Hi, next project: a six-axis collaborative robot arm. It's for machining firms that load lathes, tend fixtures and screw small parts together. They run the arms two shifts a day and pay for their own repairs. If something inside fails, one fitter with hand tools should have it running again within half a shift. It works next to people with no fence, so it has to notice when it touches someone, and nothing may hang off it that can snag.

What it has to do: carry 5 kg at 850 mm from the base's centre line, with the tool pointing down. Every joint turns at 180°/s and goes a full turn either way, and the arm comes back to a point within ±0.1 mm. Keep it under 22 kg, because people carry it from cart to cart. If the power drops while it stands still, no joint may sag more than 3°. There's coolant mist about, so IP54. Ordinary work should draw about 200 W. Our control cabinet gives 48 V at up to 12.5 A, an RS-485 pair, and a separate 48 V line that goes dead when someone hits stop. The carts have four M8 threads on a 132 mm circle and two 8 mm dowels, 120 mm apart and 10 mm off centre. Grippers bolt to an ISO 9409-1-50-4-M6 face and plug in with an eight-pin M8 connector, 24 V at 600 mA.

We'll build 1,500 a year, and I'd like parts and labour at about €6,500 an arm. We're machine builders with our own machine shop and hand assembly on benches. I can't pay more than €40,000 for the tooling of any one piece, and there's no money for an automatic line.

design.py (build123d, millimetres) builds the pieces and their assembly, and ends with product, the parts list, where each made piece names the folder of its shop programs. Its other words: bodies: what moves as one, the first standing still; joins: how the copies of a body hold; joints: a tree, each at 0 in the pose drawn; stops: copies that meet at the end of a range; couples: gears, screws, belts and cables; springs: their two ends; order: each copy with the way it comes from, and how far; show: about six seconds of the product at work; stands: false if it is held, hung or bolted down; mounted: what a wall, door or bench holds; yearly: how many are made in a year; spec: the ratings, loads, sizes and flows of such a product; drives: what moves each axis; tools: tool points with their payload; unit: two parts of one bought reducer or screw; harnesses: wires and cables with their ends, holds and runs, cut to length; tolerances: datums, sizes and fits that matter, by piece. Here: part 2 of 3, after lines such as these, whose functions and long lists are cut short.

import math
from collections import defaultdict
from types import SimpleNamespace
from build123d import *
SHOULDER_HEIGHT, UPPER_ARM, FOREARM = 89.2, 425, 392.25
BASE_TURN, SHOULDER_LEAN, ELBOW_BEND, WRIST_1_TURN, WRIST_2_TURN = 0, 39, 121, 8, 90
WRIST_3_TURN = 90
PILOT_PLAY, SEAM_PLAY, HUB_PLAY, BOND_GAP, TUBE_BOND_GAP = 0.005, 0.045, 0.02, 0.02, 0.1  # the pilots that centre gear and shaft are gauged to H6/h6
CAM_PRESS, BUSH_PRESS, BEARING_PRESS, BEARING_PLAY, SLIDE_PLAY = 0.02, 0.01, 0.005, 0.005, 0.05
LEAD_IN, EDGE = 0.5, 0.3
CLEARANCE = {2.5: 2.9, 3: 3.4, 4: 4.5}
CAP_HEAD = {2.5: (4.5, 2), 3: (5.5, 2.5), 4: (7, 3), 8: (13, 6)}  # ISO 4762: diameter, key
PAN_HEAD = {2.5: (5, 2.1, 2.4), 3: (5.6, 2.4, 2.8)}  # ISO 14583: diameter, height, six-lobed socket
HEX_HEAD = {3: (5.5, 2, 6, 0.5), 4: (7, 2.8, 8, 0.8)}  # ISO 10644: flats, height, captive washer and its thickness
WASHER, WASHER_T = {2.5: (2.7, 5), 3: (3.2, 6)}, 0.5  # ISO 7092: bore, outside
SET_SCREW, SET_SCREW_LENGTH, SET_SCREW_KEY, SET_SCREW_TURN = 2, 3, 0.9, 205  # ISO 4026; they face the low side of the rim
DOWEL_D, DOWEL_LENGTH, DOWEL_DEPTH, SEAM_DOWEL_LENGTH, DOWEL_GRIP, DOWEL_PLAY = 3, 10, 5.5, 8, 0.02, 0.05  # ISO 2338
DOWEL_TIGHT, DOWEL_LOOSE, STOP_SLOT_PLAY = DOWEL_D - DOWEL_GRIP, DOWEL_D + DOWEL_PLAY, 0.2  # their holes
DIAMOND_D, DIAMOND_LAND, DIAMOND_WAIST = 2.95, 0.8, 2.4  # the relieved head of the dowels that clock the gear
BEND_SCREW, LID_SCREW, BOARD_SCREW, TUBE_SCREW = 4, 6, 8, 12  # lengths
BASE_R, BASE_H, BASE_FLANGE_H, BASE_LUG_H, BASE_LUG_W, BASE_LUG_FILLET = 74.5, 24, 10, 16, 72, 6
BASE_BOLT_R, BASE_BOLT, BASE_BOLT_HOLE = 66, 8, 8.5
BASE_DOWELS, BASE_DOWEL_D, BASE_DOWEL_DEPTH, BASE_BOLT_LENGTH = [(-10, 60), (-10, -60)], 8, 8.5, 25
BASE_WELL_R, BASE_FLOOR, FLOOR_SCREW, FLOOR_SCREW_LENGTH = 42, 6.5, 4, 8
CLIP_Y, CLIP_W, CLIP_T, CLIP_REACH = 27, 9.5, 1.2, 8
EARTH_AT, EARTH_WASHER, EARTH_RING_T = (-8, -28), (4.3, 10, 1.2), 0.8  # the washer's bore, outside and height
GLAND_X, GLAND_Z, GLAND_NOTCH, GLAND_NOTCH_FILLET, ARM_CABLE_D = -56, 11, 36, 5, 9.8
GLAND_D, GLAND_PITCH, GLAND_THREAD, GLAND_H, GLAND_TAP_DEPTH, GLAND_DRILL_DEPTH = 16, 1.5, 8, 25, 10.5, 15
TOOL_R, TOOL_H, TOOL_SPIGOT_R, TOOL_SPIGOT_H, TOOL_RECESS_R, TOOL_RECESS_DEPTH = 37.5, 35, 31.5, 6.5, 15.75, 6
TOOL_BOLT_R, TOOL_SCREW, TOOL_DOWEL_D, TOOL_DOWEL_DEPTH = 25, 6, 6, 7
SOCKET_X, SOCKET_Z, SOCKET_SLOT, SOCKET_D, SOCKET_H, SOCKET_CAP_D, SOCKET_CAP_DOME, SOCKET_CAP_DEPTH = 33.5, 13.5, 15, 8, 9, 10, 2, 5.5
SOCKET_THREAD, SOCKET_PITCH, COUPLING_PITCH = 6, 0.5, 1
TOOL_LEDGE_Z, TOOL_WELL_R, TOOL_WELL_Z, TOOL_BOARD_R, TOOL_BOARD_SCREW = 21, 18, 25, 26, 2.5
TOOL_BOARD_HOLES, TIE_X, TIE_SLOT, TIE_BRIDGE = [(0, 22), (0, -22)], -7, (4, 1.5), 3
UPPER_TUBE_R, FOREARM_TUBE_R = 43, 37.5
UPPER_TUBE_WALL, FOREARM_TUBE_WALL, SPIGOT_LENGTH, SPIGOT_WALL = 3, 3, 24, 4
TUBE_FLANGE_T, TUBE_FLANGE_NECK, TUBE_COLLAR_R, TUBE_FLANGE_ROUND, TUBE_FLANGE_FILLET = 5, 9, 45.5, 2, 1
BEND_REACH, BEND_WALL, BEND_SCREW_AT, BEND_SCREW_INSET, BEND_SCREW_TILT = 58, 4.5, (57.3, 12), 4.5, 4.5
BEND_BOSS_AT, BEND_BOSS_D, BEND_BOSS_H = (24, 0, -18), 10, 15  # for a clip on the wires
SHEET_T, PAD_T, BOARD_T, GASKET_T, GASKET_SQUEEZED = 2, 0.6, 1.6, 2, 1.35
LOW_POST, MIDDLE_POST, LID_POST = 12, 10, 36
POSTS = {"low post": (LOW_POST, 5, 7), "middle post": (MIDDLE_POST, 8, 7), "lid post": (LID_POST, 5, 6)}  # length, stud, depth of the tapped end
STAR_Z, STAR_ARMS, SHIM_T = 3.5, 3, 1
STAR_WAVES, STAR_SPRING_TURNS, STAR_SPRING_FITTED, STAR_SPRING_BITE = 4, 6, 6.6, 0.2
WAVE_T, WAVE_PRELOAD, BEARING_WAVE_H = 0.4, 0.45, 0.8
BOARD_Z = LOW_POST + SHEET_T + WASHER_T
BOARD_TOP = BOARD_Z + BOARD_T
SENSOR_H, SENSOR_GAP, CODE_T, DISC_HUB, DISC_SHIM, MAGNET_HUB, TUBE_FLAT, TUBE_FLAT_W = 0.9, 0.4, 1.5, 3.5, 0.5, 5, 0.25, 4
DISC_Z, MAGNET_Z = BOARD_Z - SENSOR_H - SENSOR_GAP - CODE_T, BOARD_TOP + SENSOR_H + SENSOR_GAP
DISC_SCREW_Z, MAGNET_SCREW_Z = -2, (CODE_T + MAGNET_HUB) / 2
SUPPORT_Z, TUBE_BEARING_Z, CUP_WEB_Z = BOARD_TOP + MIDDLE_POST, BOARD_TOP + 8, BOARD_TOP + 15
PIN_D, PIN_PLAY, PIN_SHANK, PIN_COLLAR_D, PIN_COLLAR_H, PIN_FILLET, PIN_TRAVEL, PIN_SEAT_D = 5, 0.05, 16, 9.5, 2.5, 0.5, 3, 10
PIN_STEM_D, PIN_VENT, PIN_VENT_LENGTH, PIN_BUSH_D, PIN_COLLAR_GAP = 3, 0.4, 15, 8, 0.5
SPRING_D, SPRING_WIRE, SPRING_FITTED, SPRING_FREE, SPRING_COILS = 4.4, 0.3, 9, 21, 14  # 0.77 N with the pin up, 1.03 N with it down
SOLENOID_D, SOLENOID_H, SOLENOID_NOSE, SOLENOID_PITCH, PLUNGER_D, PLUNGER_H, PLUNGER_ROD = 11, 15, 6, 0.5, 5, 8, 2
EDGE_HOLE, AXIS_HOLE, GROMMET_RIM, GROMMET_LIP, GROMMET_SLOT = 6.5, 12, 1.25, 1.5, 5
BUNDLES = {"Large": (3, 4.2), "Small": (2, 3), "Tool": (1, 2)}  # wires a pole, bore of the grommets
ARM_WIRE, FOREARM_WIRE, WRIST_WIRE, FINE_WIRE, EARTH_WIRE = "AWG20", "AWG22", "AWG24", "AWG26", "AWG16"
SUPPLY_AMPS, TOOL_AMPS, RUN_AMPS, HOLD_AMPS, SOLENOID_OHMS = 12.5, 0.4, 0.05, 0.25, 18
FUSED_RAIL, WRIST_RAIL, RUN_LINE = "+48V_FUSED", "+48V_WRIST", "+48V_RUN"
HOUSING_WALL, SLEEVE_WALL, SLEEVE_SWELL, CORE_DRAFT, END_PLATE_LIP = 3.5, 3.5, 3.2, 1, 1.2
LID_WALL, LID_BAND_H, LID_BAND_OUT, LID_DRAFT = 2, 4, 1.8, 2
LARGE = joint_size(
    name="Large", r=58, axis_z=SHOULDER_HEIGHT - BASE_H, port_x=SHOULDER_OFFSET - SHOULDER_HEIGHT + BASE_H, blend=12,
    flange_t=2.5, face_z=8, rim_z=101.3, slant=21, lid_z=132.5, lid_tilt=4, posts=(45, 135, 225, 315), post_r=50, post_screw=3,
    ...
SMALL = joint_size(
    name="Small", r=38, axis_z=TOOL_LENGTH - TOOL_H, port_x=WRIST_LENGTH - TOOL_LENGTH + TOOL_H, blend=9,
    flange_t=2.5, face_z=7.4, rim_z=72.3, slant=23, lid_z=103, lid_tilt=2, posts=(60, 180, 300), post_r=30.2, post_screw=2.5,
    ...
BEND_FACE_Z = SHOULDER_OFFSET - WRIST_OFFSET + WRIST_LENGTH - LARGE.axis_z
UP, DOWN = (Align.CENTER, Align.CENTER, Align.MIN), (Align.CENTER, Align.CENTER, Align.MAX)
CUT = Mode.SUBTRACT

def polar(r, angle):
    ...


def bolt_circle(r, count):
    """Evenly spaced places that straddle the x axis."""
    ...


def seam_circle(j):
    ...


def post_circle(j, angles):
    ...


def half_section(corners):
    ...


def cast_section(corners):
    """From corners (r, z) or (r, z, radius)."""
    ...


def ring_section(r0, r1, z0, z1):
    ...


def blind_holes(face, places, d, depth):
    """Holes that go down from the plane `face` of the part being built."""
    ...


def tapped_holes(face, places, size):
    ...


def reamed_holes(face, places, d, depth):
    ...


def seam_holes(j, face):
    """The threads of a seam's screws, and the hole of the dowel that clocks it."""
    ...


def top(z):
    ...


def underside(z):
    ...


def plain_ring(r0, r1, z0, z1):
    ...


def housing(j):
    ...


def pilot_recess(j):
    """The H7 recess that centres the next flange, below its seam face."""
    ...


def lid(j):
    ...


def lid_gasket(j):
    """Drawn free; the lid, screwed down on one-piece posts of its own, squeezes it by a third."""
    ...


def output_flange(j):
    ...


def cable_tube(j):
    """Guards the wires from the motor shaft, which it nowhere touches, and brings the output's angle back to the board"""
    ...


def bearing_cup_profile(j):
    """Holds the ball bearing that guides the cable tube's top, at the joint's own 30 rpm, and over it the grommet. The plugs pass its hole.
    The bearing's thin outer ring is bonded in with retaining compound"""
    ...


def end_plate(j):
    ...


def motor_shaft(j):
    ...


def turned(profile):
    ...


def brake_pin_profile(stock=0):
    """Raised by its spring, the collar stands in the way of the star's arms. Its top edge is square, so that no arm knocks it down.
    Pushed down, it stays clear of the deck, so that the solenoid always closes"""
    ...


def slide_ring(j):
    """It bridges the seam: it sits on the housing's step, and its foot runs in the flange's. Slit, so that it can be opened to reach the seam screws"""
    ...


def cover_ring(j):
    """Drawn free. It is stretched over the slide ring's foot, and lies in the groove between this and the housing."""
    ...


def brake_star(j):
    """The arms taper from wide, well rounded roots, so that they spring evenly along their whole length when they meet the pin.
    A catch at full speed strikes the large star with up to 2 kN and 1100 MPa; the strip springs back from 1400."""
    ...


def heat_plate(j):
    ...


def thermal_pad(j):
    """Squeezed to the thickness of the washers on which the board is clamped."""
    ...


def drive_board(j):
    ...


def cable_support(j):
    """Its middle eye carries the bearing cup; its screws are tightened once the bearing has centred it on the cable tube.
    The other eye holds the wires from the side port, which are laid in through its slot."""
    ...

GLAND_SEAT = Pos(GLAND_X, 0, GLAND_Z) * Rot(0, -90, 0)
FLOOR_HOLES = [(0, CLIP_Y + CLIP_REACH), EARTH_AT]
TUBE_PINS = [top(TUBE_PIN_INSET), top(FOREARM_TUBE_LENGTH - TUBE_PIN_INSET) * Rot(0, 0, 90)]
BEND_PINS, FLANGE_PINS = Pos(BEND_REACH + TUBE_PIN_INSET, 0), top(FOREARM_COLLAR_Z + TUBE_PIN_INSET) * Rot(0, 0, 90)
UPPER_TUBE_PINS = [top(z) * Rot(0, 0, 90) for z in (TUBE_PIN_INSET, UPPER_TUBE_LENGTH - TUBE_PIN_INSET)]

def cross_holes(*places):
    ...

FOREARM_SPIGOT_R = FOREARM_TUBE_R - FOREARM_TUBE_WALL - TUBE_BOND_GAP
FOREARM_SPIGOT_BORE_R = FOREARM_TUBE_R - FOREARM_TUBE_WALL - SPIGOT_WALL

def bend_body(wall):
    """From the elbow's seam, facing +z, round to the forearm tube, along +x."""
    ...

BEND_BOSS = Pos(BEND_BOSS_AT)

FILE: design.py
def bend_room():
    """The cored room, narrowed at both ends"""
    with BuildPart() as room:
        add(bend_body(BEND_WALL))
        split(bisect_by=Plane.XY.offset(BEND_FACE_Z - LARGE.port_ring), keep=Keep.BOTTOM)
        split(bisect_by=Plane.YZ.offset(BEND_REACH - 6), keep=Keep.BOTTOM)
        with Locations(top(BEND_FACE_Z - LARGE.port_ring - 2)):
            Cylinder(LARGE.pilot_r - 1.5, 50, align=UP)
        with Locations((BEND_REACH - 10, 0, 0)):
            Cylinder(FOREARM_SPIGOT_BORE_R, SPIGOT_LENGTH + 32, rotation=(0, 90, 0), align=UP)
        with Locations(BEND_BOSS):
            Cylinder(BEND_BOSS_D / 2, BEND_BOSS_H, align=DOWN, mode=CUT)
    return room.part


BEND_SCREW_SEAT = Rot(0, 0, BEND_SCREW_AT[1]) * Pos(BEND_SCREW_AT[0], 0, BEND_FACE_Z - BEND_SCREW_INSET) * Rot(0, 90 + BEND_SCREW_TILT, 0)


def make_elbow_bend():
    face = top(BEND_FACE_Z)
    with BuildPart() as bend:
        add(bend_body(0))
        spigot = half_section([(0, BEND_REACH), (FOREARM_SPIGOT_R, BEND_REACH), (FOREARM_SPIGOT_R, BEND_REACH + SPIGOT_LENGTH, 1), (0, BEND_REACH + SPIGOT_LENGTH)])
        revolve(Rot(0, 90, 0) * spigot, Axis.X)
        add(bend_room(), mode=CUT)
        revolve(face * half_section(pilot_recess(LARGE)), mode=CUT)
        seam_holes(LARGE, face)
        cross_holes(BEND_PINS)
        tapped_holes(BEND_BOSS, [(0, 0)], FLOOR_SCREW)
        tapped_holes(BEND_SCREW_SEAT * top(EDGE), [(0, 0)], SMALL.post_screw)
    return bend.part


def tool_flange_profile():
    step_z, recess_z = TOOL_H - TOOL_SPIGOT_H, TOOL_H - TOOL_RECESS_DEPTH
    return [(0, TOOL_WELL_Z), (TOOL_WELL_R, TOOL_WELL_Z), (TOOL_WELL_R, TOOL_LEDGE_Z), (SMALL.pilot_r, TOOL_LEDGE_Z), (SMALL.pilot_r, 0, LEAD_IN),
            (TOOL_R, 0, EDGE), (TOOL_R, step_z, 1.5), (TOOL_SPIGOT_R, step_z), (TOOL_SPIGOT_R, TOOL_H, 0.8),
            (TOOL_RECESS_R, TOOL_H, LEAD_IN), (TOOL_RECESS_R, recess_z), (0, recess_z)]


SOCKET_SEAT = Pos(SOCKET_X, 0, SOCKET_Z) * Rot(0, 90, 0)


def make_tool_flange():
    with BuildPart() as flange:
        revolve(Rot(0, 0, 180) * half_section(tool_flange_profile()))
        tapped_holes(top(TOOL_H), bolt_circle(TOOL_BOLT_R, 4), TOOL_SCREW)
        reamed_holes(top(TOOL_H), [(TOOL_BOLT_R, 0)], TOOL_DOWEL_D, TOOL_DOWEL_DEPTH)
        seam_holes(SMALL, underside(0))
        tapped_holes(underside(TOOL_LEDGE_Z), TOOL_BOARD_HOLES, TOOL_BOARD_SCREW)
        with BuildSketch(Plane(SOCKET_SEAT)):
            Rectangle(SOCKET_SLOT, 2 * TOOL_R)  # open at both ends, for a spanner
        extrude(amount=TOOL_R - SOCKET_X + 1, mode=CUT)
        blind_holes(SOCKET_SEAT, [(0, 0)], SOCKET_D, 10)
    return flange.part


def make_tool_board():
    with BuildPart() as board:
        with BuildSketch():
            Circle(TOOL_BOARD_R)
            with Locations(TOOL_BOARD_HOLES):
                Circle(TOOL_BOARD_SCREW / 2 + 0.1, mode=CUT)
            with Locations((TIE_X, 0)), GridLocations(0, TIE_BRIDGE + TIE_SLOT[1], 1, 2):
                SlotOverall(*TIE_SLOT, mode=CUT)
        extrude(amount=BOARD_T)
    return board.part


def make_brake_pin():
    with BuildPart() as pin:
        revolve(half_section(brake_pin_profile()))
        fillet(pin.edges().filter_by(GeomType.CIRCLE).filter_by_position(Axis.Z, -0.1, PIN_COLLAR_H + 0.1).sort_by(SortBy.RADIUS)[:2], PIN_FILLET)
        with Locations(((PIN_D - PIN_PLAY) / 2, 0, -PIN_SHANK)):  # a flat lets the air into the blind guide
            Box(2 * PIN_VENT, PIN_D, PIN_VENT_LENGTH, align=UP, mode=CUT)
    return pin.part


def make_brake_spring():
    return plain_ring(SPRING_D / 2 - SPRING_WIRE, SPRING_D / 2, 0, SPRING_FITTED)


# ---------------------------------------------------------------- The made pieces of the two sizes of joint

def make_large_housing():
    return housing(LARGE)


def make_small_housing():
    return housing(SMALL)


def make_large_lid():
    return lid(LARGE)


def make_small_lid():
    return lid(SMALL)


def make_large_lid_gasket():
    return lid_gasket(LARGE)


def make_small_lid_gasket():
    return lid_gasket(SMALL)


def make_large_output_flange():
    return output_flange(LARGE)


def make_small_output_flange():
    return output_flange(SMALL)


def make_large_cable_tube():
    return cable_tube(LARGE)


def make_small_cable_tube():
    return cable_tube(SMALL)


def make_large_end_plate():
    return end_plate(LARGE)


def make_small_end_plate():
    return end_plate(SMALL)


def make_large_motor_shaft():
    return motor_shaft(LARGE)


def make_small_motor_shaft():
    return motor_shaft(SMALL)


def make_large_slide_ring():
    return slide_ring(LARGE)


def make_small_slide_ring():
    return slide_ring(SMALL)


def make_large_cover_ring():
    return cover_ring(LARGE)


def make_small_cover_ring():
    return cover_ring(SMALL)


def make_large_brake_star():
    return brake_star(LARGE)


def make_small_brake_star():
    return brake_star(SMALL)


def make_large_heat_plate():
    return heat_plate(LARGE)


def make_small_heat_plate():
    return heat_plate(SMALL)


def make_large_thermal_pad():
    return thermal_pad(LARGE)


def make_small_thermal_pad():
    return thermal_pad(SMALL)


def make_large_drive_board():
    return drive_board(LARGE)


def make_small_drive_board():
    return drive_board(SMALL)


def make_large_cable_support():
    return cable_support(LARGE)


def make_small_cable_support():
    return cable_support(SMALL)


def make_large_bearing_cup():
    return turned(bearing_cup_profile(LARGE))


def make_small_bearing_cup():
    return turned(bearing_cup_profile(SMALL))


# ---------------------------------------------------------------- Bought: strain wave unit, motor, brake and encoder parts

def race_sizes(j):
    """Top of the crossed roller bearing, and the plane of its rollers."""
    top_z = j.gear_z - j.brim_t
    return top_z, top_z - j.roller - 2.5


def outer_race(j):
    (top_z, roller_z), bore_r, seal_r = race_sizes(j), j.ring_r + 0.3, j.ring_r + j.seal_w
    with BuildPart() as race:
        revolve(half_section([(seal_r, j.ring_z), (j.gear_r - PILOT_PLAY, j.ring_z, EDGE), (j.gear_r - PILOT_PLAY, top_z), (bore_r, top_z),
                              (bore_r, roller_z + j.roller - 0.27), (j.ring_r + j.roller + 0.03, roller_z), (bore_r, roller_z - j.roller + 0.27),
                              (bore_r, j.ring_z + j.seal_w), (seal_r, j.ring_z + j.seal_w)]))
        blind_holes(top(top_z), bolt_circle(j.seam_r, j.screws), CLEARANCE[j.screw], top_z)
    return race.part


def inner_race(j):
    (top_z, roller_z), bore_r = race_sizes(j), j.spline_r + 1
    with BuildPart() as race:
        revolve(half_section([(bore_r, j.ring_z), (j.ring_r, j.ring_z), (j.ring_r, roller_z - j.roller), (j.ring_r + j.roller, roller_z),
                              (j.ring_r, roller_z + j.roller), (j.ring_r, top_z - 0.6), (bore_r, top_z - 0.6)]))
        blind_holes(underside(j.ring_z), bolt_circle(j.ring_bolt_r, j.ring_bolts), j.screw, 2 * j.screw + 0.5)
    return race.part


def ring_gear(j):
    bore, cord = j.o_ring
    with BuildPart() as gear:
        revolve(half_section([(j.spline_r + 0.1, j.hub_z), (j.ring_r, j.hub_z, LEAD_IN), (j.ring_r, j.ring_z), (j.spline_r + 0.1, j.ring_z)]))
        revolve(ring_section(bore / 2 - 0.15 * cord, bore / 2 + 1.15 * cord, j.hub_z, j.hub_z + 0.8 * cord), mode=CUT)
        blind_holes(top(j.ring_z), bolt_circle(j.ring_bolt_r, j.ring_bolts), CLEARANCE[j.screw], j.ring_z)
        blind_holes(top(j.ring_z), [(j.ring_bolt_r, 0)], DOWEL_LOOSE, j.ring_z)
    return gear.part


def flexspline(j):
    bore_r, brim_r, rim_r = j.spline_r - j.spline_t, j.ring_r + 2, j.gear_r - PILOT_PLAY
    with BuildPart() as hat:
        revolve(half_section([(bore_r, j.hub_z + 0.6), (j.spline_r, j.hub_z + 0.6), (j.spline_r, j.gear_z - 2 * j.spline_t), (brim_r, j.gear_z - 2 * j.spline_t),
                              (brim_r, j.gear_z - j.brim_t), (rim_r, j.gear_z - j.brim_t), (rim_r, j.gear_z, EDGE), (brim_r, j.gear_z),
                              (brim_r, j.gear_z - j.spline_t), (bore_r, j.gear_z - j.spline_t)]))
        blind_holes(top(j.gear_z), bolt_circle(j.seam_r, j.screws), CLEARANCE[j.screw], j.brim_t)
        blind_holes(top(j.gear_z), [(j.seam_r, 0)], DOWEL_LOOSE, j.brim_t)
    return hat.part


def wave_generator(j):
    """The oval cam in its thin ball bearing, drawn round"""
    rim_r, hub_r = j.spline_r - j.spline_t - 0.05, j.cam_seat_r + 3
    return turned([(j.cam_seat_r, j.hub_z + 0.6), (rim_r, j.hub_z + 0.6, EDGE), (rim_r, j.ring_z, EDGE), (hub_r, j.ring_z),
                   (hub_r, j.ring_z + 4), (j.cam_seat_r, j.ring_z + 4, EDGE)])


def lip_seal(j):
    r0, r1, z0, z1 = j.ring_r, j.ring_r + j.seal_w, j.ring_z + 0.5, j.ring_z + j.seal_w
    return turned([(r0 + 0.6, z0), (r1, z0), (r1, z1), (r1 - 1, z1), (r1 - 1, z0 + 1), (r0 + 1.4, z0 + 1), (r0 + 1, z1 - 0.5), (r0, z1 - 0.8), (r0, z1 - 1.3)])


def stator(j):
    """Twelve tooth coils in a laminated stack."""
    coil_r0, coil_r1 = j.stator_bore_r + 2, j.stator_r - 3
    with BuildPart() as stack:
        revolve(half_section([(j.stator_bore_r, j.stack_z[0]), (j.stator_r, j.stack_z[0]), (j.stator_r, j.stack_z[1], LEAD_IN), (j.stator_bore_r, j.stack_z[1])]))
        with BuildSketch(Plane.XY.offset(j.stator_z[0])):
            with PolarLocations(0, 12):
                Polygon(polar(coil_r0, -13), polar(coil_r1, -13), polar(coil_r1, 13), polar(coil_r0, 13), align=None)
        extrude(amount=j.stator_z[1] - j.stator_z[0])
    return stack.part


def rotor(j):
    """Ten magnets on a hub that stops against the rear bearing's inner ring."""
    r, hub_r = j.stator_bore_r - 0.5, j.bearing[3] / 2 - 0.1
    with BuildPart() as hub:
        revolve(half_section([(j.shaft_r, j.shoulder_z, EDGE), (hub_r, j.shoulder_z), (hub_r, j.stack_z[0]), (r, j.stack_z[0]), (r, j.stack_z[1], LEAD_IN), (j.shaft_r, j.stack_z[1])]))
        with PolarLocations(r, 10):
            Box(4, 1, j.deck_z, align=UP, mode=CUT)
    return hub.part


def bearing_inner(sizes):
    bore, _, w, ring_d = sizes
    return turned([(bore / 2, 0, EDGE), (ring_d / 2, 0), (ring_d / 2, w), (bore / 2, w, EDGE)])


def bearing_outer(sizes, ring_t=1.6):
    """With balls and both seals as one"""
    r, w, bore_r = sizes[1] / 2, sizes[2], sizes[3] / 2 + 0.03
    return turned([(bore_r, 0.3), (r - ring_t, 0.3), (r - ring_t, 0), (r, 0, EDGE), (r, w, EDGE), (r - ring_t, w), (r - ring_t, w - 0.3), (bore_r, w - 0.3)])


def circlip(j):
    with BuildPart() as clip:
        with BuildSketch():
            with Locations((-0.5, 0)):
                Circle(j.groove_r + 2.2)
            with Locations((j.groove_r + 1.4, 2.8), (j.groove_r + 1.4, -2.8)):
                Circle(2)
                Circle(0.85, mode=CUT)
            Circle(j.groove_r, mode=CUT)
            Rectangle(2 * j.groove_r, 2, align=(Align.MIN, Align.CENTER), mode=CUT)
        extrude(amount=j.clip_t)
    return clip.part


def snap_ring(j):
    with BuildPart() as ring:
        with BuildSketch():
            Circle(j.snap_r)
            Circle(j.snap_r - j.snap_w, mode=CUT)
            Rectangle(j.r, j.snap_r / 3, align=(Align.MIN, Align.CENTER), mode=CUT)
        extrude(amount=j.snap_t)
    return ring.part


def make_pin_bush():
    """DIN 179, hardened: it spreads the large star's blow in the casting. It is pressed in with retaining compound, which holds it when the casting is warm."""
    r = PIN_BUSH_D / 2 + BUSH_PRESS
    return turned([(PIN_D / 2, -PIN_SHANK), (r, -PIN_SHANK, LEAD_IN), (r, 0), (PIN_D / 2, 0, LEAD_IN)])


def star_spring(j):
    """Six waved turns, crest to crest, between flat ends. At a friction of 0.15 the star slips at 2.0 N m in a large joint and 0.25 in a small one,
    205 and 25 N m at the output; 0.2 of error in the stack changes that by up to 9%."""
    r0, r1, t, height = j.shaft_r + 0.5, j.shim_r - 0.5, j.spring_strip, STAR_SPRING_FITTED + 2 * STAR_SPRING_BITE
    pitch, half_wave = (height - 2 * t) / STAR_SPRING_TURNS, polar(r0, 160 / STAR_WAVES)[1]
    with BuildPart() as spring:
        revolve(ring_section(r0, r1, t, height - t))
        for turn in range(STAR_SPRING_TURNS + 1):
            for wave in range(STAR_WAVES):
                with BuildSketch(Plane(top(t + turn * pitch) * Rot(0, 0, (wave + turn / 2) * 360 / STAR_WAVES) * Rot(90, 0, 0))):
                    Polygon((-half_wave, 0), (0, t - pitch), (half_wave, 0), (0, pitch - t))
            extrude(amount=j.shim_r, mode=CUT)
        for z in (0, height - t):
            revolve(ring_section(r0, r1, z, z + t))
    return spring.part


def bearing_spring(j):
    """Drawn free: higher than it sits by the preload."""
    swing, middle = (BEARING_WAVE_H + WAVE_PRELOAD - WAVE_T) / 2, (BEARING_WAVE_H - WAVE_T) / 2
    waves = [Edge.make_spline([Vector(*polar(r, a), middle + polar(swing, j.bearing_waves * a)[0]) for a in range(0, 360, 15)], periodic=True)
             for r in (j.bearing_r - 2.5, j.bearing_r - 0.2)]
    with BuildPart() as spring:
        add(Solid.extrude(Face.make_surface_from_curves(*waves), (0, 0, WAVE_T)))
    return spring.part


def screwed_hub(profile, screw_z):
    with BuildPart() as hub:
        revolve(Rot(0, 0, 180) * half_section(profile))
        with Locations(top(screw_z)):
            Cylinder(SET_SCREW / 2, LARGE.code_r, rotation=(0, 90, 0), align=UP, mode=CUT)
    return hub.part


def disc_shim(j):
    """Chosen for each joint, from 0.1 to 0.9, by a depth gauge from the heat plate to the shaft's end: it sets the code disc's air gap."""
    return plain_ring(j.shaft_bore / 2, j.shaft_r - 0.05, 0, DISC_SHIM)


def code_disc(j):
    """It stops on the shim at the motor shaft's end."""
    hub_r, bore_r = j.shaft_r + SET_SCREW_LENGTH, j.shaft_bore / 2
    return screwed_hub([(j.shaft_r, -DISC_HUB, EDGE), (hub_r, -DISC_HUB), (hub_r, 0), (j.code_r, 0), (j.code_r, CODE_T),
                        (bore_r, CODE_T), (bore_r, 0), (j.shaft_r, 0)], DISC_SCREW_Z)


def magnet_ring(j):
    """It slides on the cable tube, 1.5 either way, and is locked while it lies on a feeler of the air gap's thickness over its sensor."""
    seat_r, hub_r = j.tube_r + HUB_PLAY, j.tube_r + SET_SCREW_LENGTH
    return screwed_hub([(seat_r, 0, EDGE), (j.code_r, 0), (j.code_r, CODE_T), (hub_r, CODE_T), (hub_r, MAGNET_HUB), (seat_r, MAGNET_HUB)], MAGNET_SCREW_Z)


def make_solenoid():
    rod_r, room_r, room_z = PLUNGER_ROD / 2 + 0.03, PLUNGER_D / 2 + 0.03, 3 + PLUNGER_H + PIN_TRAVEL
    return turned([(rod_r, -SHEET_T), (SOLENOID_NOSE / 2, -SHEET_T, EDGE), (SOLENOID_NOSE / 2, 0), (SOLENOID_D / 2, 0), (SOLENOID_D / 2, SOLENOID_H, LEAD_IN),
                   (rod_r, SOLENOID_H), (rod_r, room_z), (room_r, room_z), (room_r, 3), (rod_r, 3)])


def make_solenoid_plunger():
    """Drawn energised. Its tail is pressed to free the brake by hand."""
    rod_r, tip_z, tail_z = PLUNGER_ROD / 2, -SHEET_T - PIN_TRAVEL, SOLENOID_H + 3
    return turned([(0, tip_z), (rod_r, tip_z), (rod_r, 3), (PLUNGER_D / 2, 3), (PLUNGER_D / 2, 3 + PLUNGER_H), (rod_r, 3 + PLUNGER_H), (rod_r, tail_z), (0, tail_z)])


GROMMETS = {"Large grommet": ("Large", EDGE_HOLE), "Small grommet": ("Small", EDGE_HOLE),  # bundle and hole
            "Large axis grommet": ("Large", AXIS_HOLE), "Small axis grommet": ("Small", AXIS_HOLE), "Tool grommet": ("Tool", AXIS_HOLE)}


def grommet(name):
    bundle, hole = GROMMETS[name]
    bore_r, lip_r, waist_r, z0, z1 = BUNDLES[bundle][1] / 2, hole / 2 + GROMMET_RIM, hole / 2, -GROMMET_LIP, SHEET_T + GROMMET_LIP
    return turned([(bore_r, z0, LEAD_IN), (lip_r, z0, LEAD_IN), (lip_r, 0), (waist_r, 0), (waist_r, SHEET_T), (lip_r, SHEET_T), (lip_r, z1, LEAD_IN), (bore_r, z1, LEAD_IN)])


# ---------------------------------------------------------------- Bought: fasteners and fittings

def cap_screw(d, length):
    head, key = CAP_HEAD[d]
    with BuildPart() as screw:
        revolve(half_section([(0, -length), (d / 2, -length, 0.12 * d), (d / 2, 0), (head / 2, 0), (head / 2, d, 0.1 * d), (0, d)]))
        with BuildSketch(Plane.XY.offset(d)):
            RegularPolygon(key / 2, 6, major_radius=False)
        extrude(amount=-0.55 * d, mode=CUT)
    return screw.part


def lid_screw(j, length=LID_SCREW):
    d, (head, head_h, socket) = j.post_screw, PAN_HEAD[j.post_screw]
    with BuildPart() as screw:
        revolve(half_section([(0, -length), (d / 2, -length, 0.12 * d), (d / 2, 0), (head / 2, 0), (head / 2, head_h), (0, head_h)]))
        fillet(screw.edges().filter_by(GeomType.CIRCLE).sort_by(Axis.Z)[-1], head_h / 2)
        with BuildSketch(Plane.XY.offset(head_h)):
            Circle(socket / 2)
            with PolarLocations(0.55 * socket, 6):
                Circle(0.19 * socket, mode=CUT)
        extrude(amount=-head_h / 2, mode=CUT)
    return screw.part


def make_set_screw():
    with BuildPart() as screw:
        revolve(half_section([(0, -SET_SCREW_LENGTH), (SET_SCREW / 2, -SET_SCREW_LENGTH, 0.12 * SET_SCREW), (SET_SCREW / 2, 0), (0, 0)]))
        with BuildSketch():
            RegularPolygon(SET_SCREW_KEY / 2, 6, major_radius=False)
        extrude(amount=-0.6 * SET_SCREW, mode=CUT)
    return screw.part


def washer(screw):
    bore, outside = WASHER[screw]
    return plain_ring(bore / 2, outside / 2, 0, WASHER_T)


def seam_screw(j):
    """Hexagon head with a captive washer, tightened from the side"""
    flats, head_h, washer_d, washer_t = HEX_HEAD[j.screw]
    with BuildPart() as screw:
        revolve(half_section([(0, washer_t - j.seam_screw), (j.screw / 2, washer_t - j.seam_screw, 0.4), (j.screw / 2, 0), (washer_d / 2, 0), (washer_d / 2, washer_t), (0, washer_t)]))
        with BuildSketch(Plane.XY.offset(washer_t)):
            RegularPolygon(flats / 2, 6, major_radius=False)
        extrude(amount=head_h)
    return screw.part


def standoff(j, kind):
    length, stud, depth = POSTS[kind]
    with BuildPart() as post:
        with BuildSketch():
            RegularPolygon(j.post_flats / 2, 6, major_radius=False, rotation=30)
        extrude(amount=length)
        Cylinder(j.post_screw / 2, stud, align=DOWN)
        blind_holes(top(length), [(0, 0)], j.post_screw, depth)
    return post.part


def dowel(d, length):
    return turned([(0, 0), (d / 2, 0, d / 10), (d / 2, length, d / 10), (0, length)])


def make_diamond_dowel():
    """The gear's pilots centre it, and this pin only clocks it. It is pressed in with its two lands along the bolt circle,
    so that its hole may lie 0.15 further in or out, and 0.09 if it stands 15 degrees askew"""
    shank_r, r, land = DOWEL_D / 2, DIAMOND_D / 2, DIAMOND_LAND / 2
    land_y = math.sqrt(r ** 2 - land ** 2)
    with BuildPart() as pin:
        revolve(half_section([(0, 0), (shank_r, 0, EDGE), (shank_r, DOWEL_DEPTH), (r, DOWEL_DEPTH), (r, DOWEL_LENGTH, EDGE), (0, DOWEL_LENGTH)]))
        with BuildSketch(Plane.XY.offset(DOWEL_DEPTH)):
            with PolarLocations(0, 2):
                Polygon((land, land_y), (DIAMOND_WAIST / 2, 0), (land, -land_y), (DOWEL_D, -r), (DOWEL_D, r), align=None)
        extrude(amount=DOWEL_LENGTH - DOWEL_DEPTH, mode=CUT)
    return pin.part


def o_ring(bore, cord):
    with BuildPart() as ring:
        Torus((bore + cord) / 2, cord / 2)
    return ring.part


def make_cable_gland():
    with BuildPart() as gland:
        revolve(half_section([(0, -GLAND_THREAD), (GLAND_D / 2, -GLAND_THREAD), (GLAND_D / 2, 5.5), (10.6, 5.5), (10.6, 19), (7.6, GLAND_H), (0, GLAND_H)]))
        with BuildSketch():
            RegularPolygon(9.5, 6, major_radius=False, rotation=30)
        extrude(amount=3.5)
        blind_holes(top(GLAND_H), [(0, 0)], ARM_CABLE_D, GLAND_H + GLAND_THREAD)
    return gland.part


CLIPS = {"Cable clip": BUNDLES["Large"][1], "Bend clip": BUNDLES["Small"][1]}  # their bores
CLIP_R, BEND_CLIP_R = (bore / 2 + CLIP_T for bore in CLIPS.values())


def cable_clip(r):
    with BuildPart() as clip:
        with BuildSketch():
            with Locations((0, CLIP_REACH)):
                Circle(CLIP_W / 2)
                Rectangle(CLIP_W, CLIP_REACH, align=(Align.CENTER, Align.MAX))
                Circle(CLEARANCE[FLOOR_SCREW] / 2, mode=CUT)
        extrude(amount=2 * CLIP_T)
        with Locations(top(r) * Rot(0, 90, 0)):
            Cylinder(r, CLIP_W)
            Cylinder(r - CLIP_T, CLIP_W, mode=CUT)
    return clip.part


def make_earth_washer():
    bore, outside, height = EARTH_WASHER
    return plain_ring(bore / 2, outside / 2, 0, height)

def make_tool_socket():
    """M8 eight-pin panel connector, IEC 61076-2-104."""
    with BuildPart() as socket:
        revolve(half_section([(0, -SOCKET_THREAD), (SOCKET_D / 2, -SOCKET_THREAD, EDGE), (SOCKET_D / 2, SOCKET_H, EDGE), (3.1, SOCKET_H), (3.1, 3), (0, 3)]))
        with BuildSketch():
            RegularPolygon(5, 6, major_radius=False)
        extrude(amount=2.5)
        with Locations([(0, 0, 3), *[(*polar(2, a * 360 / 7), 3) for a in range(7)]]):
            Cylinder(0.3, 4.5, align=UP)
    return socket.part


def make_socket_cap():
    top_z = SOCKET_H + SOCKET_CAP_DOME
    with BuildPart() as cap:
        revolve(cast_section([(0, SOCKET_H), (SOCKET_D / 2, SOCKET_H), (SOCKET_D / 2, SOCKET_H - SOCKET_CAP_DEPTH),
                              (SOCKET_CAP_D / 2, SOCKET_H - SOCKET_CAP_DEPTH, EDGE), (SOCKET_CAP_D / 2, top_z, 1.5 * SOCKET_CAP_DOME), (0, top_z)]))
    return cap.part


# ---------------------------------------------------------------- The chain of frames

def spin(angle):
    return Rot(0, 0, angle)


FLIP = Rot(180, 0, 0)
STAND = top(BASE_BOLT_LENGTH - BASE_FLANGE_H)  # the face that the base lies on; its bolts go on into the stand
GLAND, WELL = STAND * GLAND_SEAT, STAND * top(BASE_FLOOR)
OUT_1 = STAND * top(BASE_H)
CASE_1 = OUT_1 * spin(BASE_TURN)
OUT_2 = CASE_1 * LARGE.port
CASE_2 = OUT_2 * spin(180 + SHOULDER_LEAN)
CASE_3 = CASE_2 * Pos(UPPER_ARM, 0) * spin(180)
OUT_3 = CASE_3 * spin(180 - ELBOW_BEND)
BEND = OUT_3 * top(-BEND_FACE_Z)
CASE_4 = BEND * Pos(FOREARM, 0) * Rot(0, 180, 0) * top(-SMALL.axis_z)
OUT_4 = CASE_4 * spin(180 + WRIST_1_TURN)
CASE_5 = OUT_4 * SMALL.port.inverse()
OUT_5 = CASE_5 * spin(WRIST_2_TURN)
CASE_6 = OUT_5 * SMALL.port.inverse()
OUT_6 = CASE_6 * spin(WRIST_3_TURN)
TOOL = OUT_6 * FLIP

AXES = [SimpleNamespace(name=name, j=j, case=case, out=out, case_body=case_body, out_body=out_body, case_moves=case_moves, bundles=dict(centre=shaft, edge=port))
        for name, j, case, out, case_body, out_body, case_moves, shaft, port in [  # the last two: the bundles through its shaft and its side port
            ("base", LARGE, CASE_1, OUT_1, "shoulder link", "foot", True, "Large", "Large"),
            ("shoulder", LARGE, CASE_2, OUT_2, "upper arm", "shoulder link", True, "Large", "Large"),
            ("elbow", LARGE, CASE_3, OUT_3, "upper arm", "forearm", False, "Small", "Large"),
            ("wrist 1", SMALL, CASE_4, OUT_4, "forearm", "wrist 1 link", False, "Small", "Small"),
            ("wrist 2", SMALL, CASE_5, OUT_5, "wrist 1 link", "wrist 2 link", False, "Small", "Small"),
            ("wrist 3", SMALL, CASE_6, OUT_6, "wrist 2 link", "tool link", False, "Tool", "Small")]]

# ---------------------------------------------------------------- Where each copy stands, what holds it and when it goes in

PLACES, BODIES, JOINS = defaultdict(list), defaultdict(list), []


def place(piece, body, at):
    """Sets out one more copy of a piece, and gives its name."""
    PLACES[piece].append(at)
    BODIES[body].append(name := f"{piece}-{len(PLACES[piece])}")
    return name


def place_round(piece, body, face, places):
    return [place(piece, body, face * Pos(x, y)) for x, y in places]


def point(frame, x=0, y=0, z=0):
    return [round(v, 3) for v in (frame * Pos(x, y, z)).position]


def way(frame, x=0, y=0, z=1):
    return [round(v, 6) for v in (frame * Pos(x, y, z)).position - frame.position]


def put(names, direction, travel):
    return {"put": [names] if isinstance(names, str) else names, "from": direction, "travel": travel}


def bayonet(name, flange, j, side):
    """Over the seam screws' heads and home with a twist. side: 1 if the keyholes are brought to the screws, -1 if the screws to the keyholes."""
    return {**put(name, way(flange, z=side), 25), "turn": {"at": point(flange), "axis": way(flange), "angle": -side * j.twist}}


def seam_dowel(j, body, flange, host):
    pin = place(f"{j.name} seam dowel", body, flange * Pos(*polar(*j.dowel_at), -DOWEL_DEPTH))
    JOINS.append([pin, host, "press"])
    return put(pin, way(flange), 10)


def seam_screws(j, body, flange, host):
    """Tightened with a spanner to 3.5 and 1.3 N m, they hold 335 and 80 N m by friction; the dowel only sets the angle."""
    screws = place_round(f"{j.name} seam screw", body, flange * top(j.flange_t), seam_circle(j))
    return [seam_dowel(j, body, flange, host), put(screws, way(flange), 15)]


def seam_rings(j, body, frame):
    slide, cover = place(f"{j.name} slide ring", body, frame), place(f"{j.name} cover ring", body, frame)
    JOINS.append([cover, slide, "press"])  # the rubber grips by its stretch
    # The closed cover ring waits on the housing while the seam is made, and is then drawn over the slide ring
    return [{"put": [ring], "in_place": "opened"} for ring in (slide, cover)]


def drive_train(a):
    """Stator, gear, rotor and output flange: what goes into the housing from its output end."""
    j, c, rotor_body = a.j, a.copies, f"{a.name} rotor"
    up, down = way(a.case), way(a.case, z=-1)
    for body, frame, pieces in [
            (a.case_body, a.case, ["housing", "stator", "end plate", "flexspline", "outer race", "lip seal"]),
            (rotor_body, a.case, ["motor shaft", "rotor", "wave generator"]),
            (a.out_body, a.out, ["ring gear", "inner race", "output flange"]),
            (a.out_body, a.case * spin(SET_SCREW_TURN), ["cable tube"]),
            (a.case_body, a.case * top(j.rear_z - j.snap_t), ["snap ring"])]:
        c.update({piece: place(f"{j.name} {piece}", body, frame) for piece in pieces})
    front, rear = [[place(f"{j.name} bearing inner ring", rotor_body, a.case * top(z)), place(f"{j.name} bearing outer ring", body, a.case * top(z))]
                   for body, z in ((a.out_body, j.front_z), (a.case_body, j.rear_z))]
    preload = place(f"{j.name} bearing spring", a.out_body, a.out * top(j.front_z - BEARING_WAVE_H))
    seal = place(f"{j.name} O-ring", a.out_body, a.out * top(j.hub_z + 0.4 * j.o_ring[1]))
    brim_seal = place(f"{j.name} brim O-ring", a.case_body, a.case * top(j.gear_z + j.brim_groove[1] / 2))
    gear_dowel = place("Dowel", a.case_body, a.case * Pos(j.seam_r, 0) * underside(j.shoulder_z + DOWEL_DEPTH))
    flange_dowel = place("Dowel", a.out_body, a.out * Pos(j.ring_bolt_r, 0, j.hub_z - DOWEL_DEPTH))
    gear_screws = place_round(f"{j.name} gear screw", a.case_body, a.case * underside(j.ring_z), bolt_circle(j.seam_r, j.screws))
    flange_screws = place_round(f"{j.name} flange screw", a.out_body, a.out * underside(j.head_z), bolt_circle(j.ring_bolt_r, j.ring_bolts))
    JOINS.extend([[c["stator"], c["housing"], "glue"], [c["rotor"], c["motor shaft"], "glue"], [c["wave generator"], c["motor shaft"], "press"],
                  [front[0], c["motor shaft"], "press"], [rear[0], c["motor shaft"], "press"], [rear[1], c["end plate"], "press"],
                  [c["snap ring"], c["end plate"], "snap"],
                  [c["cable tube"], c["output flange"], "press"], [gear_dowel, c["housing"], "press"], [flange_dowel, c["output flange"], "press"]])
    gear_unit = [c[piece] for piece in ("flexspline", "outer race", "inner race", "lip seal", "ring gear", "wave generator")]
    return [
        put(c["housing"], up, 10), put(c["stator"], down, j.deck_z), put(gear_dowel, down, j.shoulder_z + 10),
        {"group": f"{a.name} end plate", "steps": [put(c["end plate"], up, 10), put(rear, down, 15), put(c["snap ring"], down, 15)]},
        {"group": f"{a.name} cartridge", "steps": [  # a sleeve presses each bearing on by its inner ring
            put(c["motor shaft"], up, 10), put(f"@{a.name} end plate", up, j.deck_z), put(c["rotor"], up, j.deck_z),
            put(brim_seal, down, j.shoulder_z + 5), put(gear_unit, down, j.shoulder_z + 5), put(front, down, 15)]},
        put(f"@{a.name} cartridge", down, j.lid_z), put(gear_screws, down, j.shoulder_z + 15), put(seal, down, 15),
        {"group": f"{a.name} output", "steps": [
            put(c["output flange"], up, 10), put(flange_dowel, up, 15), put(preload, up, 15), put(c["cable tube"], up, 20)]},
        put(f"@{a.name} output", down, j.lid_z), put(flange_screws, down, 30)]


def encoder_ring(a, piece, body, z, seat_r, screw_z):
    """Slid on and held by a set screw, so that board and brake come out under the lid."""
    frame = a.case * top(a.j.deck_z + z) * spin(SET_SCREW_TURN)
    screw = frame * Pos(seat_r + SET_SCREW_LENGTH, 0, screw_z) * Rot(0, 90, 0)
    return [put(place(f"{a.j.name} {piece}", body, frame), way(frame), 50), put(place("Set screw", body, screw), way(screw), 10)]


def brake(a):
    """Pin and spring into the deck; the star on its O-ring, between shims and wave spring on the motor shaft.
    One stroke of a sleeve squeezes the spring and pushes the upper circlip over a cone into its groove."""
    j, c, up, rotor_body = a.j, a.copies, way(a.case), f"{a.name} rotor"
    a.pin = a.case * Pos(*polar(*j.brake_at), j.deck_z)
    c["spring"] = place("Brake spring", a.case_body, a.pin * top(-PIN_SHANK - SPRING_FITTED))
    c["pin"] = place("Brake pin", f"{a.name} brake pin", a.pin)
    bushes = [place("Pin bush", a.case_body, a.pin)] if j is LARGE else []
    JOINS.extend([[bush, c["housing"], "press"] for bush in bushes])

    def on_shaft(piece, z):
        return place(f"{j.name} {piece}", rotor_body, a.case * top(z) * spin(j.brake_at[1] + 180 / STAR_ARMS))

    below = [on_shaft("circlip", j.clip_z[0]), on_shaft("brake shim", j.clip_z[0] + j.clip_t), on_shaft("star spring", j.spring_z - STAR_SPRING_BITE)]
    ring, star = on_shaft("friction ring", j.star_ring_z), on_shaft("brake star", j.deck_z + STAR_Z)
    above = [on_shaft("brake shim", j.clip_z[1] - SHIM_T), on_shaft("circlip", j.clip_z[1])]
    JOINS.extend([[clip, c["motor shaft"], "snap"] for clip in (below[0], above[-1])])
    # The O-ring is stretched into its groove; the star is held by friction only, and slips in a hard stop
    JOINS.extend([[ring, c["motor shaft"], "press"], [star, ring, "press"]])
    return [*(put(name, up, 50) for name in (*bushes, c["spring"], c["pin"], *below)), {"put": [ring], "in_place": "opened"},
            *(put(name, up, 50) for name in (star, *above))]


def board_group(name, board, washers, under):
    """The washers are reflowed onto the pads of the board's holes, with its other parts."""
    JOINS.extend([[ring, board, "solder"] for ring in washers])
    return {"group": name, "steps": [put(board, under, 10), put(washers, under, 10)]}


def electronics(a):
    """Heat plate with solenoid, board, encoder rings and cable support, on their posts. The lid's posts stand clear of them all."""
    j, c, up, down = a.j, a.copies, way(a.case), way(a.case, z=-1)

    def fixed(piece, z, at=(0, 0)):
        return place(f"{j.name} {piece}", a.case_body, a.case * spin(at[1]) * Pos(at[0], 0, j.deck_z + z))

    def posts(piece, z, angles):
        return [fixed(piece, z, (j.post_r, angle)) for angle in angles]

    c.update(plate=fixed("heat plate", LOW_POST), pad=fixed("thermal pad", LOW_POST + SHEET_T), board=fixed("drive board", BOARD_Z),
             support=fixed("cable support", SUPPORT_Z), solenoid=place("Solenoid", a.case_body, a.pin * top(LOW_POST + SHEET_T)),
             plunger=place("Solenoid plunger", f"{a.name} brake pin", a.pin * top(LOW_POST + SHEET_T)))
    cup, shim = fixed("bearing cup", 0), place(f"{j.name} disc shim", f"{a.name} rotor", a.case * top(j.shaft_end_z))
    bearing = [place(f"{j.name} tube bearing inner ring", a.out_body, a.case * top(j.deck_z + TUBE_BEARING_Z)), fixed("tube bearing outer ring", TUBE_BEARING_Z)]
    others = [angle for angle in j.board_posts if angle not in j.support]
    JOINS.extend([[cup, c["support"], "glue"], [bearing[1], cup, "glue"]])
    return [
        put(posts("low post", 0, j.board_posts), up, 50),
        {"group": f"{a.name} heat plate", "steps": [put(c["plate"], up, 10), put([c["solenoid"], c["plunger"]], up, 10)]},
        put(f"@{a.name} heat plate", up, 50), put(shim, up, 50),
        *encoder_ring(a, "code disc", f"{a.name} rotor", DISC_Z, j.shaft_r - BOND_GAP, DISC_SCREW_Z), put(c["pad"], up, 50),
        board_group(f"{a.name} board", c["board"], posts("washer", LOW_POST + SHEET_T, j.board_posts), down),
        put(f"@{a.name} board", up, 50), put(posts("middle post", BOARD_TOP, j.support) + posts("board screw", BOARD_TOP, others), up, 50),
        *encoder_ring(a, "magnet ring", a.out_body, MAGNET_Z, j.tube_r - TUBE_FLAT, MAGNET_SCREW_Z),
        {"group": f"{a.name} cable support", "steps": [put(cup, up, 10), put(bearing, down, 10), put(c["support"], down, 10)]},
        put(f"@{a.name} cable support", up, 30), put(posts("board screw", SUPPORT_Z + SHEET_T, j.support), up, 30), put(posts("lid post", 0, j.posts), up, 50)]


def grommets(a):
    """Split, and pushed into bearing cup and cable support round the wires that lie there."""
    a.eyes = {"centre": a.case * top(a.j.deck_z + CUP_WEB_Z), "edge": a.case * Pos(*polar(*a.j.grommet_at), a.j.deck_z + SUPPORT_Z)}
    names = {sizes: name for name, sizes in GROMMETS.items()}
    a.copies.update({eye: place(names[a.bundles[eye], hole], a.case_body, a.eyes[eye]) for eye, hole in (("centre", AXIS_HOLE), ("edge", EDGE_HOLE))})
    return [put(a.copies[eye], way(a.case), 15) for eye in a.eyes]


def closing(a):
    """Gasket, lid and seam rings, once the wires are plugged."""
    j, up = a.j, way(a.case)
    gasket, cap = place(f"{j.name} lid gasket", a.case_body, a.case * j.rim), place(f"{j.name} lid", a.case_body, a.case)
    screws = place_round(f"{j.name} lid screw", a.case_body, a.case * top(j.lid_seat + LID_WALL), post_circle(j, j.posts))
    JOINS.append([gasket, a.copies["housing"], "glue"])  # self-adhesive
    return [put(gasket, up, 50), put(cap, up, 50), put(screws, up, 20), *seam_rings(j, a.case_body, a.case)]


def tube_pins(body, tube, start, r, places):
    seats = [start * at * Rot(side, 0, 0) * top(0.1 - r) for at in places for side in (90, -90)]
    pins = [place("Tube pin", body, seat) for seat in seats]
    JOINS.extend([[pin, tube, "press"] for pin in pins])
    return [put(pin, way(seat, z=-1), 10) for pin, seat in zip(pins, seats)]


def upper_tube():
    ends = [CASE_2 * LARGE.port, CASE_3 * LARGE.port]
    start, along = ends[0] * top(TUBE_FLANGE_NECK), way(ends[0])
    flanges, tube = [place("Tube flange", "upper arm", end) for end in ends], place("Upper tube", "upper arm", start)
    screws = [place_round("Tube screw", "upper arm", end * top(TUBE_FLANGE_T), seam_circle(LARGE)) for end in ends]
    JOINS.extend([[flange, tube, "glue"] for flange in flanges])
    for end, a in zip(ends, AXES[1:3]):
        a.group["steps"].append(seam_dowel(LARGE, "upper arm", end, a.copies["housing"]))
    screwing = [[{"put": [screw], "path": [way(end, z=20), way(end, x, y, 0)]} for screw, (x, y) in zip(ring, seam_circle(LARGE))]
                for ring, end in zip(screws, ends)]
    return [{"group": "upper tube", "steps": [
        put(flanges[0], along, 10), put(tube, along, 30), put(flanges[1], along, 30), *tube_pins("upper arm", tube, start, UPPER_TUBE_R, UPPER_TUBE_PINS)]},
        put("@upper tube", along, 15), *screwing[0], AXES[2].group, put("@elbow joint", along, 15), *screwing[1]]


BEND_CLIP = BEND * BEND_BOSS * Pos(0, -CLIP_REACH)


def forearm():
    start, end = BEND * Pos(BEND_REACH, 0) * Rot(0, 90, 0), CASE_4 * SMALL.port
    bend, tube, flange = place("Elbow bend", "forearm", BEND), place("Forearm tube", "forearm", start), place("Forearm flange", "forearm", end)
    clip = [place("Bend clip", "forearm", BEND_CLIP), place("Floor screw", "forearm", BEND * BEND_BOSS * top(2 * CLIP_T))]
    JOINS.extend([[bend, tube, "glue"], [flange, tube, "glue"]])
    return [{"group": "forearm tube", "steps": [
        put(bend, way(start), 10), put(tube, way(start), 30), put(flange, way(start), 30),
        put(place("Bend screw", "forearm", BEND * BEND_SCREW_SEAT), way(BEND * BEND_SCREW_SEAT), 10), *(put(name, way(BEND), 90) for name in clip),
        *tube_pins("forearm", tube, start, FOREARM_TUBE_R, TUBE_PINS), *seam_screws(LARGE, "forearm", OUT_3, bend)]},
        bayonet("@forearm tube", OUT_3, LARGE, -1)]


def wrist(a, flange):
    a.group["steps"] += seam_screws(SMALL, a.case_body, flange, a.copies["housing"])
    return [a.group, bayonet(f"@{a.name} joint", flange, SMALL, -1)]


TOOL_LEDGE = TOOL * underside(TOOL_LEDGE_Z)
TOOL_BOARD_TOP = TOOL_LEDGE * top(WASHER_T + BOARD_T)


def tool_end():
    inward, seat = way(OUT_6), TOOL * SOCKET_SEAT
    flange, board = place("Tool flange", "tool link", TOOL), place("Tool board", "tool link", TOOL_LEDGE * top(WASHER_T))
    return [{"group": "tool end", "steps": [
        put(flange, inward, 10), board_group("tool board", board, place_round("Small washer", "tool link", TOOL_LEDGE, TOOL_BOARD_HOLES), way(TOOL)),
        put("@tool board", inward, 30), put(place_round("Tool board screw", "tool link", TOOL_BOARD_TOP, TOOL_BOARD_HOLES), inward, 30),
        *(put(place(piece, "tool link", seat), way(seat), 15) for piece in ("Tool socket", "Socket cap")), *seam_screws(SMALL, "tool link", OUT_6, flange)]},
        bayonet("@tool end", OUT_6, SMALL, -1)]


def foot():
    """The base plate with the arm cable's gland, the clip that ends its twist and its earth screw, bolted to a stand."""
    up, heads = way(STAND), [WELL * Pos(x, y, z) for (x, y), z in zip(FLOOR_HOLES, (2 * CLIP_T, EARTH_WASHER[2] + EARTH_RING_T))]
    return [{"put": [place("Base plate", "foot", STAND)]}, put(place("Cable gland", "foot", GLAND), way(GLAND), 30),
            put([place("Cable clip", "foot", WELL * Pos(0, CLIP_Y)), place("Earth washer", "foot", WELL * Pos(*EARTH_AT))], up, 25),
            put([place("Floor screw", "foot", head) for head in heads], up, 25), put(STAND_BOLTS, up, 40)]


STAND_BOLTS = place_round("Base bolt", "foot", STAND * top(BASE_FLANGE_H), bolt_circle(BASE_BOLT_R, 4))
ORDER = foot()
for axis in AXES:
    axis.copies = {}
    axis.group = {"group": f"{axis.name} joint", "steps": drive_train(axis) + brake(axis) + electronics(axis)}
for axis, host in zip(AXES, ("Base plate-1", AXES[0].copies["housing"])):
    ORDER += [*seam_screws(LARGE, axis.out_body, axis.out, host), axis.group, bayonet(f"@{axis.name} joint", axis.out, LARGE, 1)]
ORDER += upper_tube() + forearm() + wrist(AXES[3], CASE_4 * SMALL.port) + wrist(AXES[4], OUT_4) + wrist(AXES[5], OUT_5) + tool_end()
ORDER += [step for axis in AXES for step in grommets(axis)]
ORDER += [step for axis in AXES for step in closing(axis)] + seam_rings(SMALL, "forearm", CASE_4 * SMALL.port)


# ---------------------------------------------------------------- Wiring

def link_side(a, eye, refs, route):
    """Where a link meets a joint: its plugs, the grommet behind them, and its way on from there."""
    ends = {plug: {"board": a.copies["board"], "ref": ref, "after": a.copies[eye], "keyed": keyed} for plug, ref, keyed in zip(
        ("power", "bus"), refs, ("by the housings' two codings, black and natural", "by length; like sockets have the same pins, so a swap does no harm"))}
    hold = {"by": a.copies[eye], "at": point(a.eyes[eye], z=SHEET_T / 2), "along": way(a.case), "after": a.copies[eye]}
    rail = {"J7": FUSED_RAIL, "J1": WRIST_RAIL}[refs[0]] if refs[0] in a.j.fuses else "+48V"
    return SimpleNamespace(a=a, ends=ends, hold=hold, route=route, shared=BUNDLES[a.bundles[eye]][0], rail=rail)


def shaft_side(a, refs=("J1", "J3")):
    """Through the grommet on the axis, down the hollow shaft and straight on beyond the flange's nose."""
    return link_side(a, "centre", refs, [point(a.case, z=z) for z in (a.j.shoulder_z, -a.j.wire_turn)])


def port_side(a):
    """Through the grommet at the edge, past board and heat plate, and down beside the motor to the side port."""
    j, r = a.j, a.j.sleeve_r + SLEEVE_SWELL + BUNDLES[a.bundles["edge"]][1]
    return link_side(a, "edge", ("J2", "J4"), [point(a.case, *polar(r, j.plug_way), j.deck_z + STAR_Z), point(a.case, *polar(r, j.plug_way / 2), j.axis_z + 8)])


def link_wires(rail, gauge, shared, amps, joints, first, second):
    """The 48 V wires, the bus pair and the run line, between two lists of pins. shared: wires a pole; joints: how many lie beyond."""
    power, signal, share = f"{gauge} PTFE flex", f"{FINE_WIRE} PTFE flex", round(amps / shared, 2)
    kinds = [("GND", f"{power} black", share)] * shared + [(rail, f"{power} red", share)] * shared + [
        ("BUS_A", f"{signal} white", 0.05), ("BUS_B", f"{signal} blue", 0.05), (RUN_LINE, f"{signal} yellow", round(joints * RUN_AMPS, 2))]
    return [[net, start, end, wire, load] for (net, wire, load), start, end in zip(kinds, first, second)]


def numbered(end, count):
    return [f"{end}.{pin}" for pin in range(1, count + 1)]


def side_pins(tag, shared):
    return numbered(f"{tag} power", 2 * shared) + numbered(f"{tag} bus", 3)


def twisted(*via):
    """Only where nothing turns: through a joint the wires lie loose, side by side, so that each twists by itself, both ways alike."""
    return {"via": list(via), "cover": "twisted"}


def link_harness(name, after, **sides):
    harness = {"name": name, "after": after, "ends": {}, "holds": {}, "runs": []}
    for tag, side in sides.items():
        harness["holds"][tag] = side.hold
        for plug, end in side.ends.items():
            harness["ends"][f"{tag} {plug}"] = end
            run = [f"{tag} {plug}", side.a.j.free[end["ref"]], tag]
            harness["runs"].append(run if plug == "power" and len(side.ends) > 1 else twisted(*run))
    return harness


def joint_link(name, after, near, far, gauge, *runs, **holds):
    """It hangs out of the open seam with its plugs on, and is drawn into the next joint as that is offered up."""
    harness, beyond = link_harness(name, after, near=near, far=far), AXES[AXES.index(far.a):]
    harness["runs"] += runs
    harness["holds"].update(holds)
    amps, pins = min(SUPPLY_AMPS, sum(a.j.motor_amps for a in beyond) + TOOL_AMPS), [side_pins(tag, far.shared) for tag in ("near", "far")]
    return {**harness, "wires": link_wires(f"{near.rail}>{far.rail}", gauge, far.shared, amps, len(beyond), *pins)}


def turning_link(name, after, near, far, gauge, length):
    return joint_link(name, after, near, far, gauge, ["near", length, *near.route, *far.route[::-1], "far"])


def upper_arm_link(length):
    near, far = map(port_side, AXES[1:3])
    tube = [point(side.a.case * LARGE.port, z=TUBE_FLANGE_NECK) for side in (near, far)]
    return joint_link("Upper arm link", "@upper tube", near, far, ARM_WIRE, twisted("near", length, *near.route, *tube, *far.route[::-1], "far"))


def forearm_link(loose, laid_up):
    """Loose through the elbow as far as the clip in the bend, and twisted from there on."""
    near, far = shaft_side(AXES[2], ("J7", "J3")), port_side(AXES[3])
    return joint_link("Forearm link", "Bend clip-1", near, far, FOREARM_WIRE, ["near", loose, *near.route, "clip"],
                      twisted("clip", laid_up, point(CASE_4 * SMALL.port, z=SPIGOT_LENGTH), *far.route[::-1], "far"),
                      clip={"by": "Bend clip-1", "at": point(BEND_CLIP, z=BEND_CLIP_R), "along": way(BEND, 1, 0, 0)})


def arm_cable(outside, to_clip, to_earth, inside):
    """A hybrid cable that goes on for 6 m to the control box, where its screens are earthed. Its jacket ends behind the gland, and its cores go on unbroken."""
    side, inward = shaft_side(AXES[0]), way(GLAND, z=-1)
    harness = link_harness("Arm cable", "Cable clip-1", far=side)
    harness["ends"].update(box={"by": "open", "at": point(GLAND, z=GLAND_H + outside), "out": inward},
                           strip={"by": "strip", "at": point(GLAND, z=-GLAND_THREAD - 2), "along": inward},
                           earth={"on": "Earth washer-1", "by": f"ring M{FLOOR_SCREW}", "at": point(WELL, *EARTH_AT, EARTH_WASHER[2]), "out": [-1, 0, 0], "row": [0, 0, 1]})
    harness["holds"].update(gland={"by": "Cable gland-1", "at": point(GLAND, z=(GLAND_H - GLAND_THREAD) / 2), "along": inward},
                            clip={"by": "Cable clip-1", "at": point(WELL, 0, CLIP_Y, CLIP_R), "along": inward})
    half = (GLAND_H + GLAND_THREAD) / 2
    spiral = [point(WELL, *polar(share * CLIP_Y, angle), CLIP_R) for share, angle in ((0.9, 0), (0.6, -70))]  # it takes up some of the turn
    harness["runs"] += [["box", half + outside, "gland", half + 2, "strip"], ["strip", to_earth, "earth"],
                        twisted("strip", to_clip, "clip"), ["clip", inside, *spiral, side.route[0], "far"]]
    pins = side_pins("far", side.shared)
    wires = link_wires("+48V", ARM_WIRE, side.shared, SUPPLY_AMPS, len(AXES), numbered("strip", len(pins)), pins)
    wires.append(["PE", f"strip.{len(pins) + 1}", "earth.1", f"{EARTH_WIRE} PTFE flex green-yellow", 0])
    cores = [[net, str(pin), str(pin), f"{wire.split()[-1]} {wire.split()[0]}", load] for pin, (net, _, _, wire, load) in enumerate(wires, 1)]
    return {**harness, "wires": wires, "cables": [
        {"kind": "screened hybrid cable, PTFE cores, with a screened twisted bus pair", "d": ARM_CABLE_D, "from": "box", "to": "strip", "cores": cores}]}


def tool_link(length, to_plug):
    """Plugged and tied to the tool board first, and fed up the hollow shaft as the tool flange goes on."""
    side = shaft_side(AXES[5], ("J7",))
    harness = link_harness("Tool link", "Tool board screw-1", near=side)
    harness["ends"]["tool"] = {"board": "Tool board-1", "ref": "J1"}
    harness["holds"]["tie"] = {"tie": "Tool board-1", "at": point(TOOL_BOARD_TOP, TIE_X, 0, BUNDLES["Tool"][1] / 2 + 0.2), "along": way(TOOL_BOARD_TOP, 1, 0, 0)}
    harness["runs"].append(["near", length, *side.route, "tie", to_plug, "tool"])
    return {**harness, "wires": link_wires(f"{FUSED_RAIL}>+48V", FINE_WIRE, side.shared, TOOL_AMPS, 0, numbered("near power", 4), numbered("tool", 4))}


def motor_leads(a):
    """A bead of neutral-cure silicone, put on as the stator is bonded, holds them to the housing's wall where they pass the brake star."""
    j, radial = a.j, a.case * spin(a.j.lead_at[1])
    winding = {"on": a.copies["stator"], "by": "lead", "at": point(radial, j.stator_r - 3.5, 0, j.stator_z[1] - j.end_turn / 3),
               "out": way(radial, 1, 0, 0), "row": way(radial, 0, 1, 0)}
    plug = {"board": a.copies["board"], "ref": "J5", "after": f"@{a.name} board", "fitted_in_place": True}
    wall = {"by": "glue", "on": a.copies["housing"], "at": point(radial, j.lead_hold_r, 0, j.star_ring_z), "along": way(radial)}
    return {"name": f"{a.name} motor leads", "after": a.copies["stator"], "ends": {"winding": winding, "plug": plug}, "holds": {"wall": wall},
            "runs": [["winding", j.lead_to_hold, "wall", j.free["J5"], point(radial, j.lead_at[0], 0, j.deck_z + BOARD_TOP + 12), "plug"]],
            "wires": [[net, f"winding.{pin}", f"plug.{pin}", f"{j.motor_wire} {colour}", j.motor_amps]
                      for pin, (net, colour) in enumerate(zip("UVW", ("yellow", "orange", "brown")), 1)]}
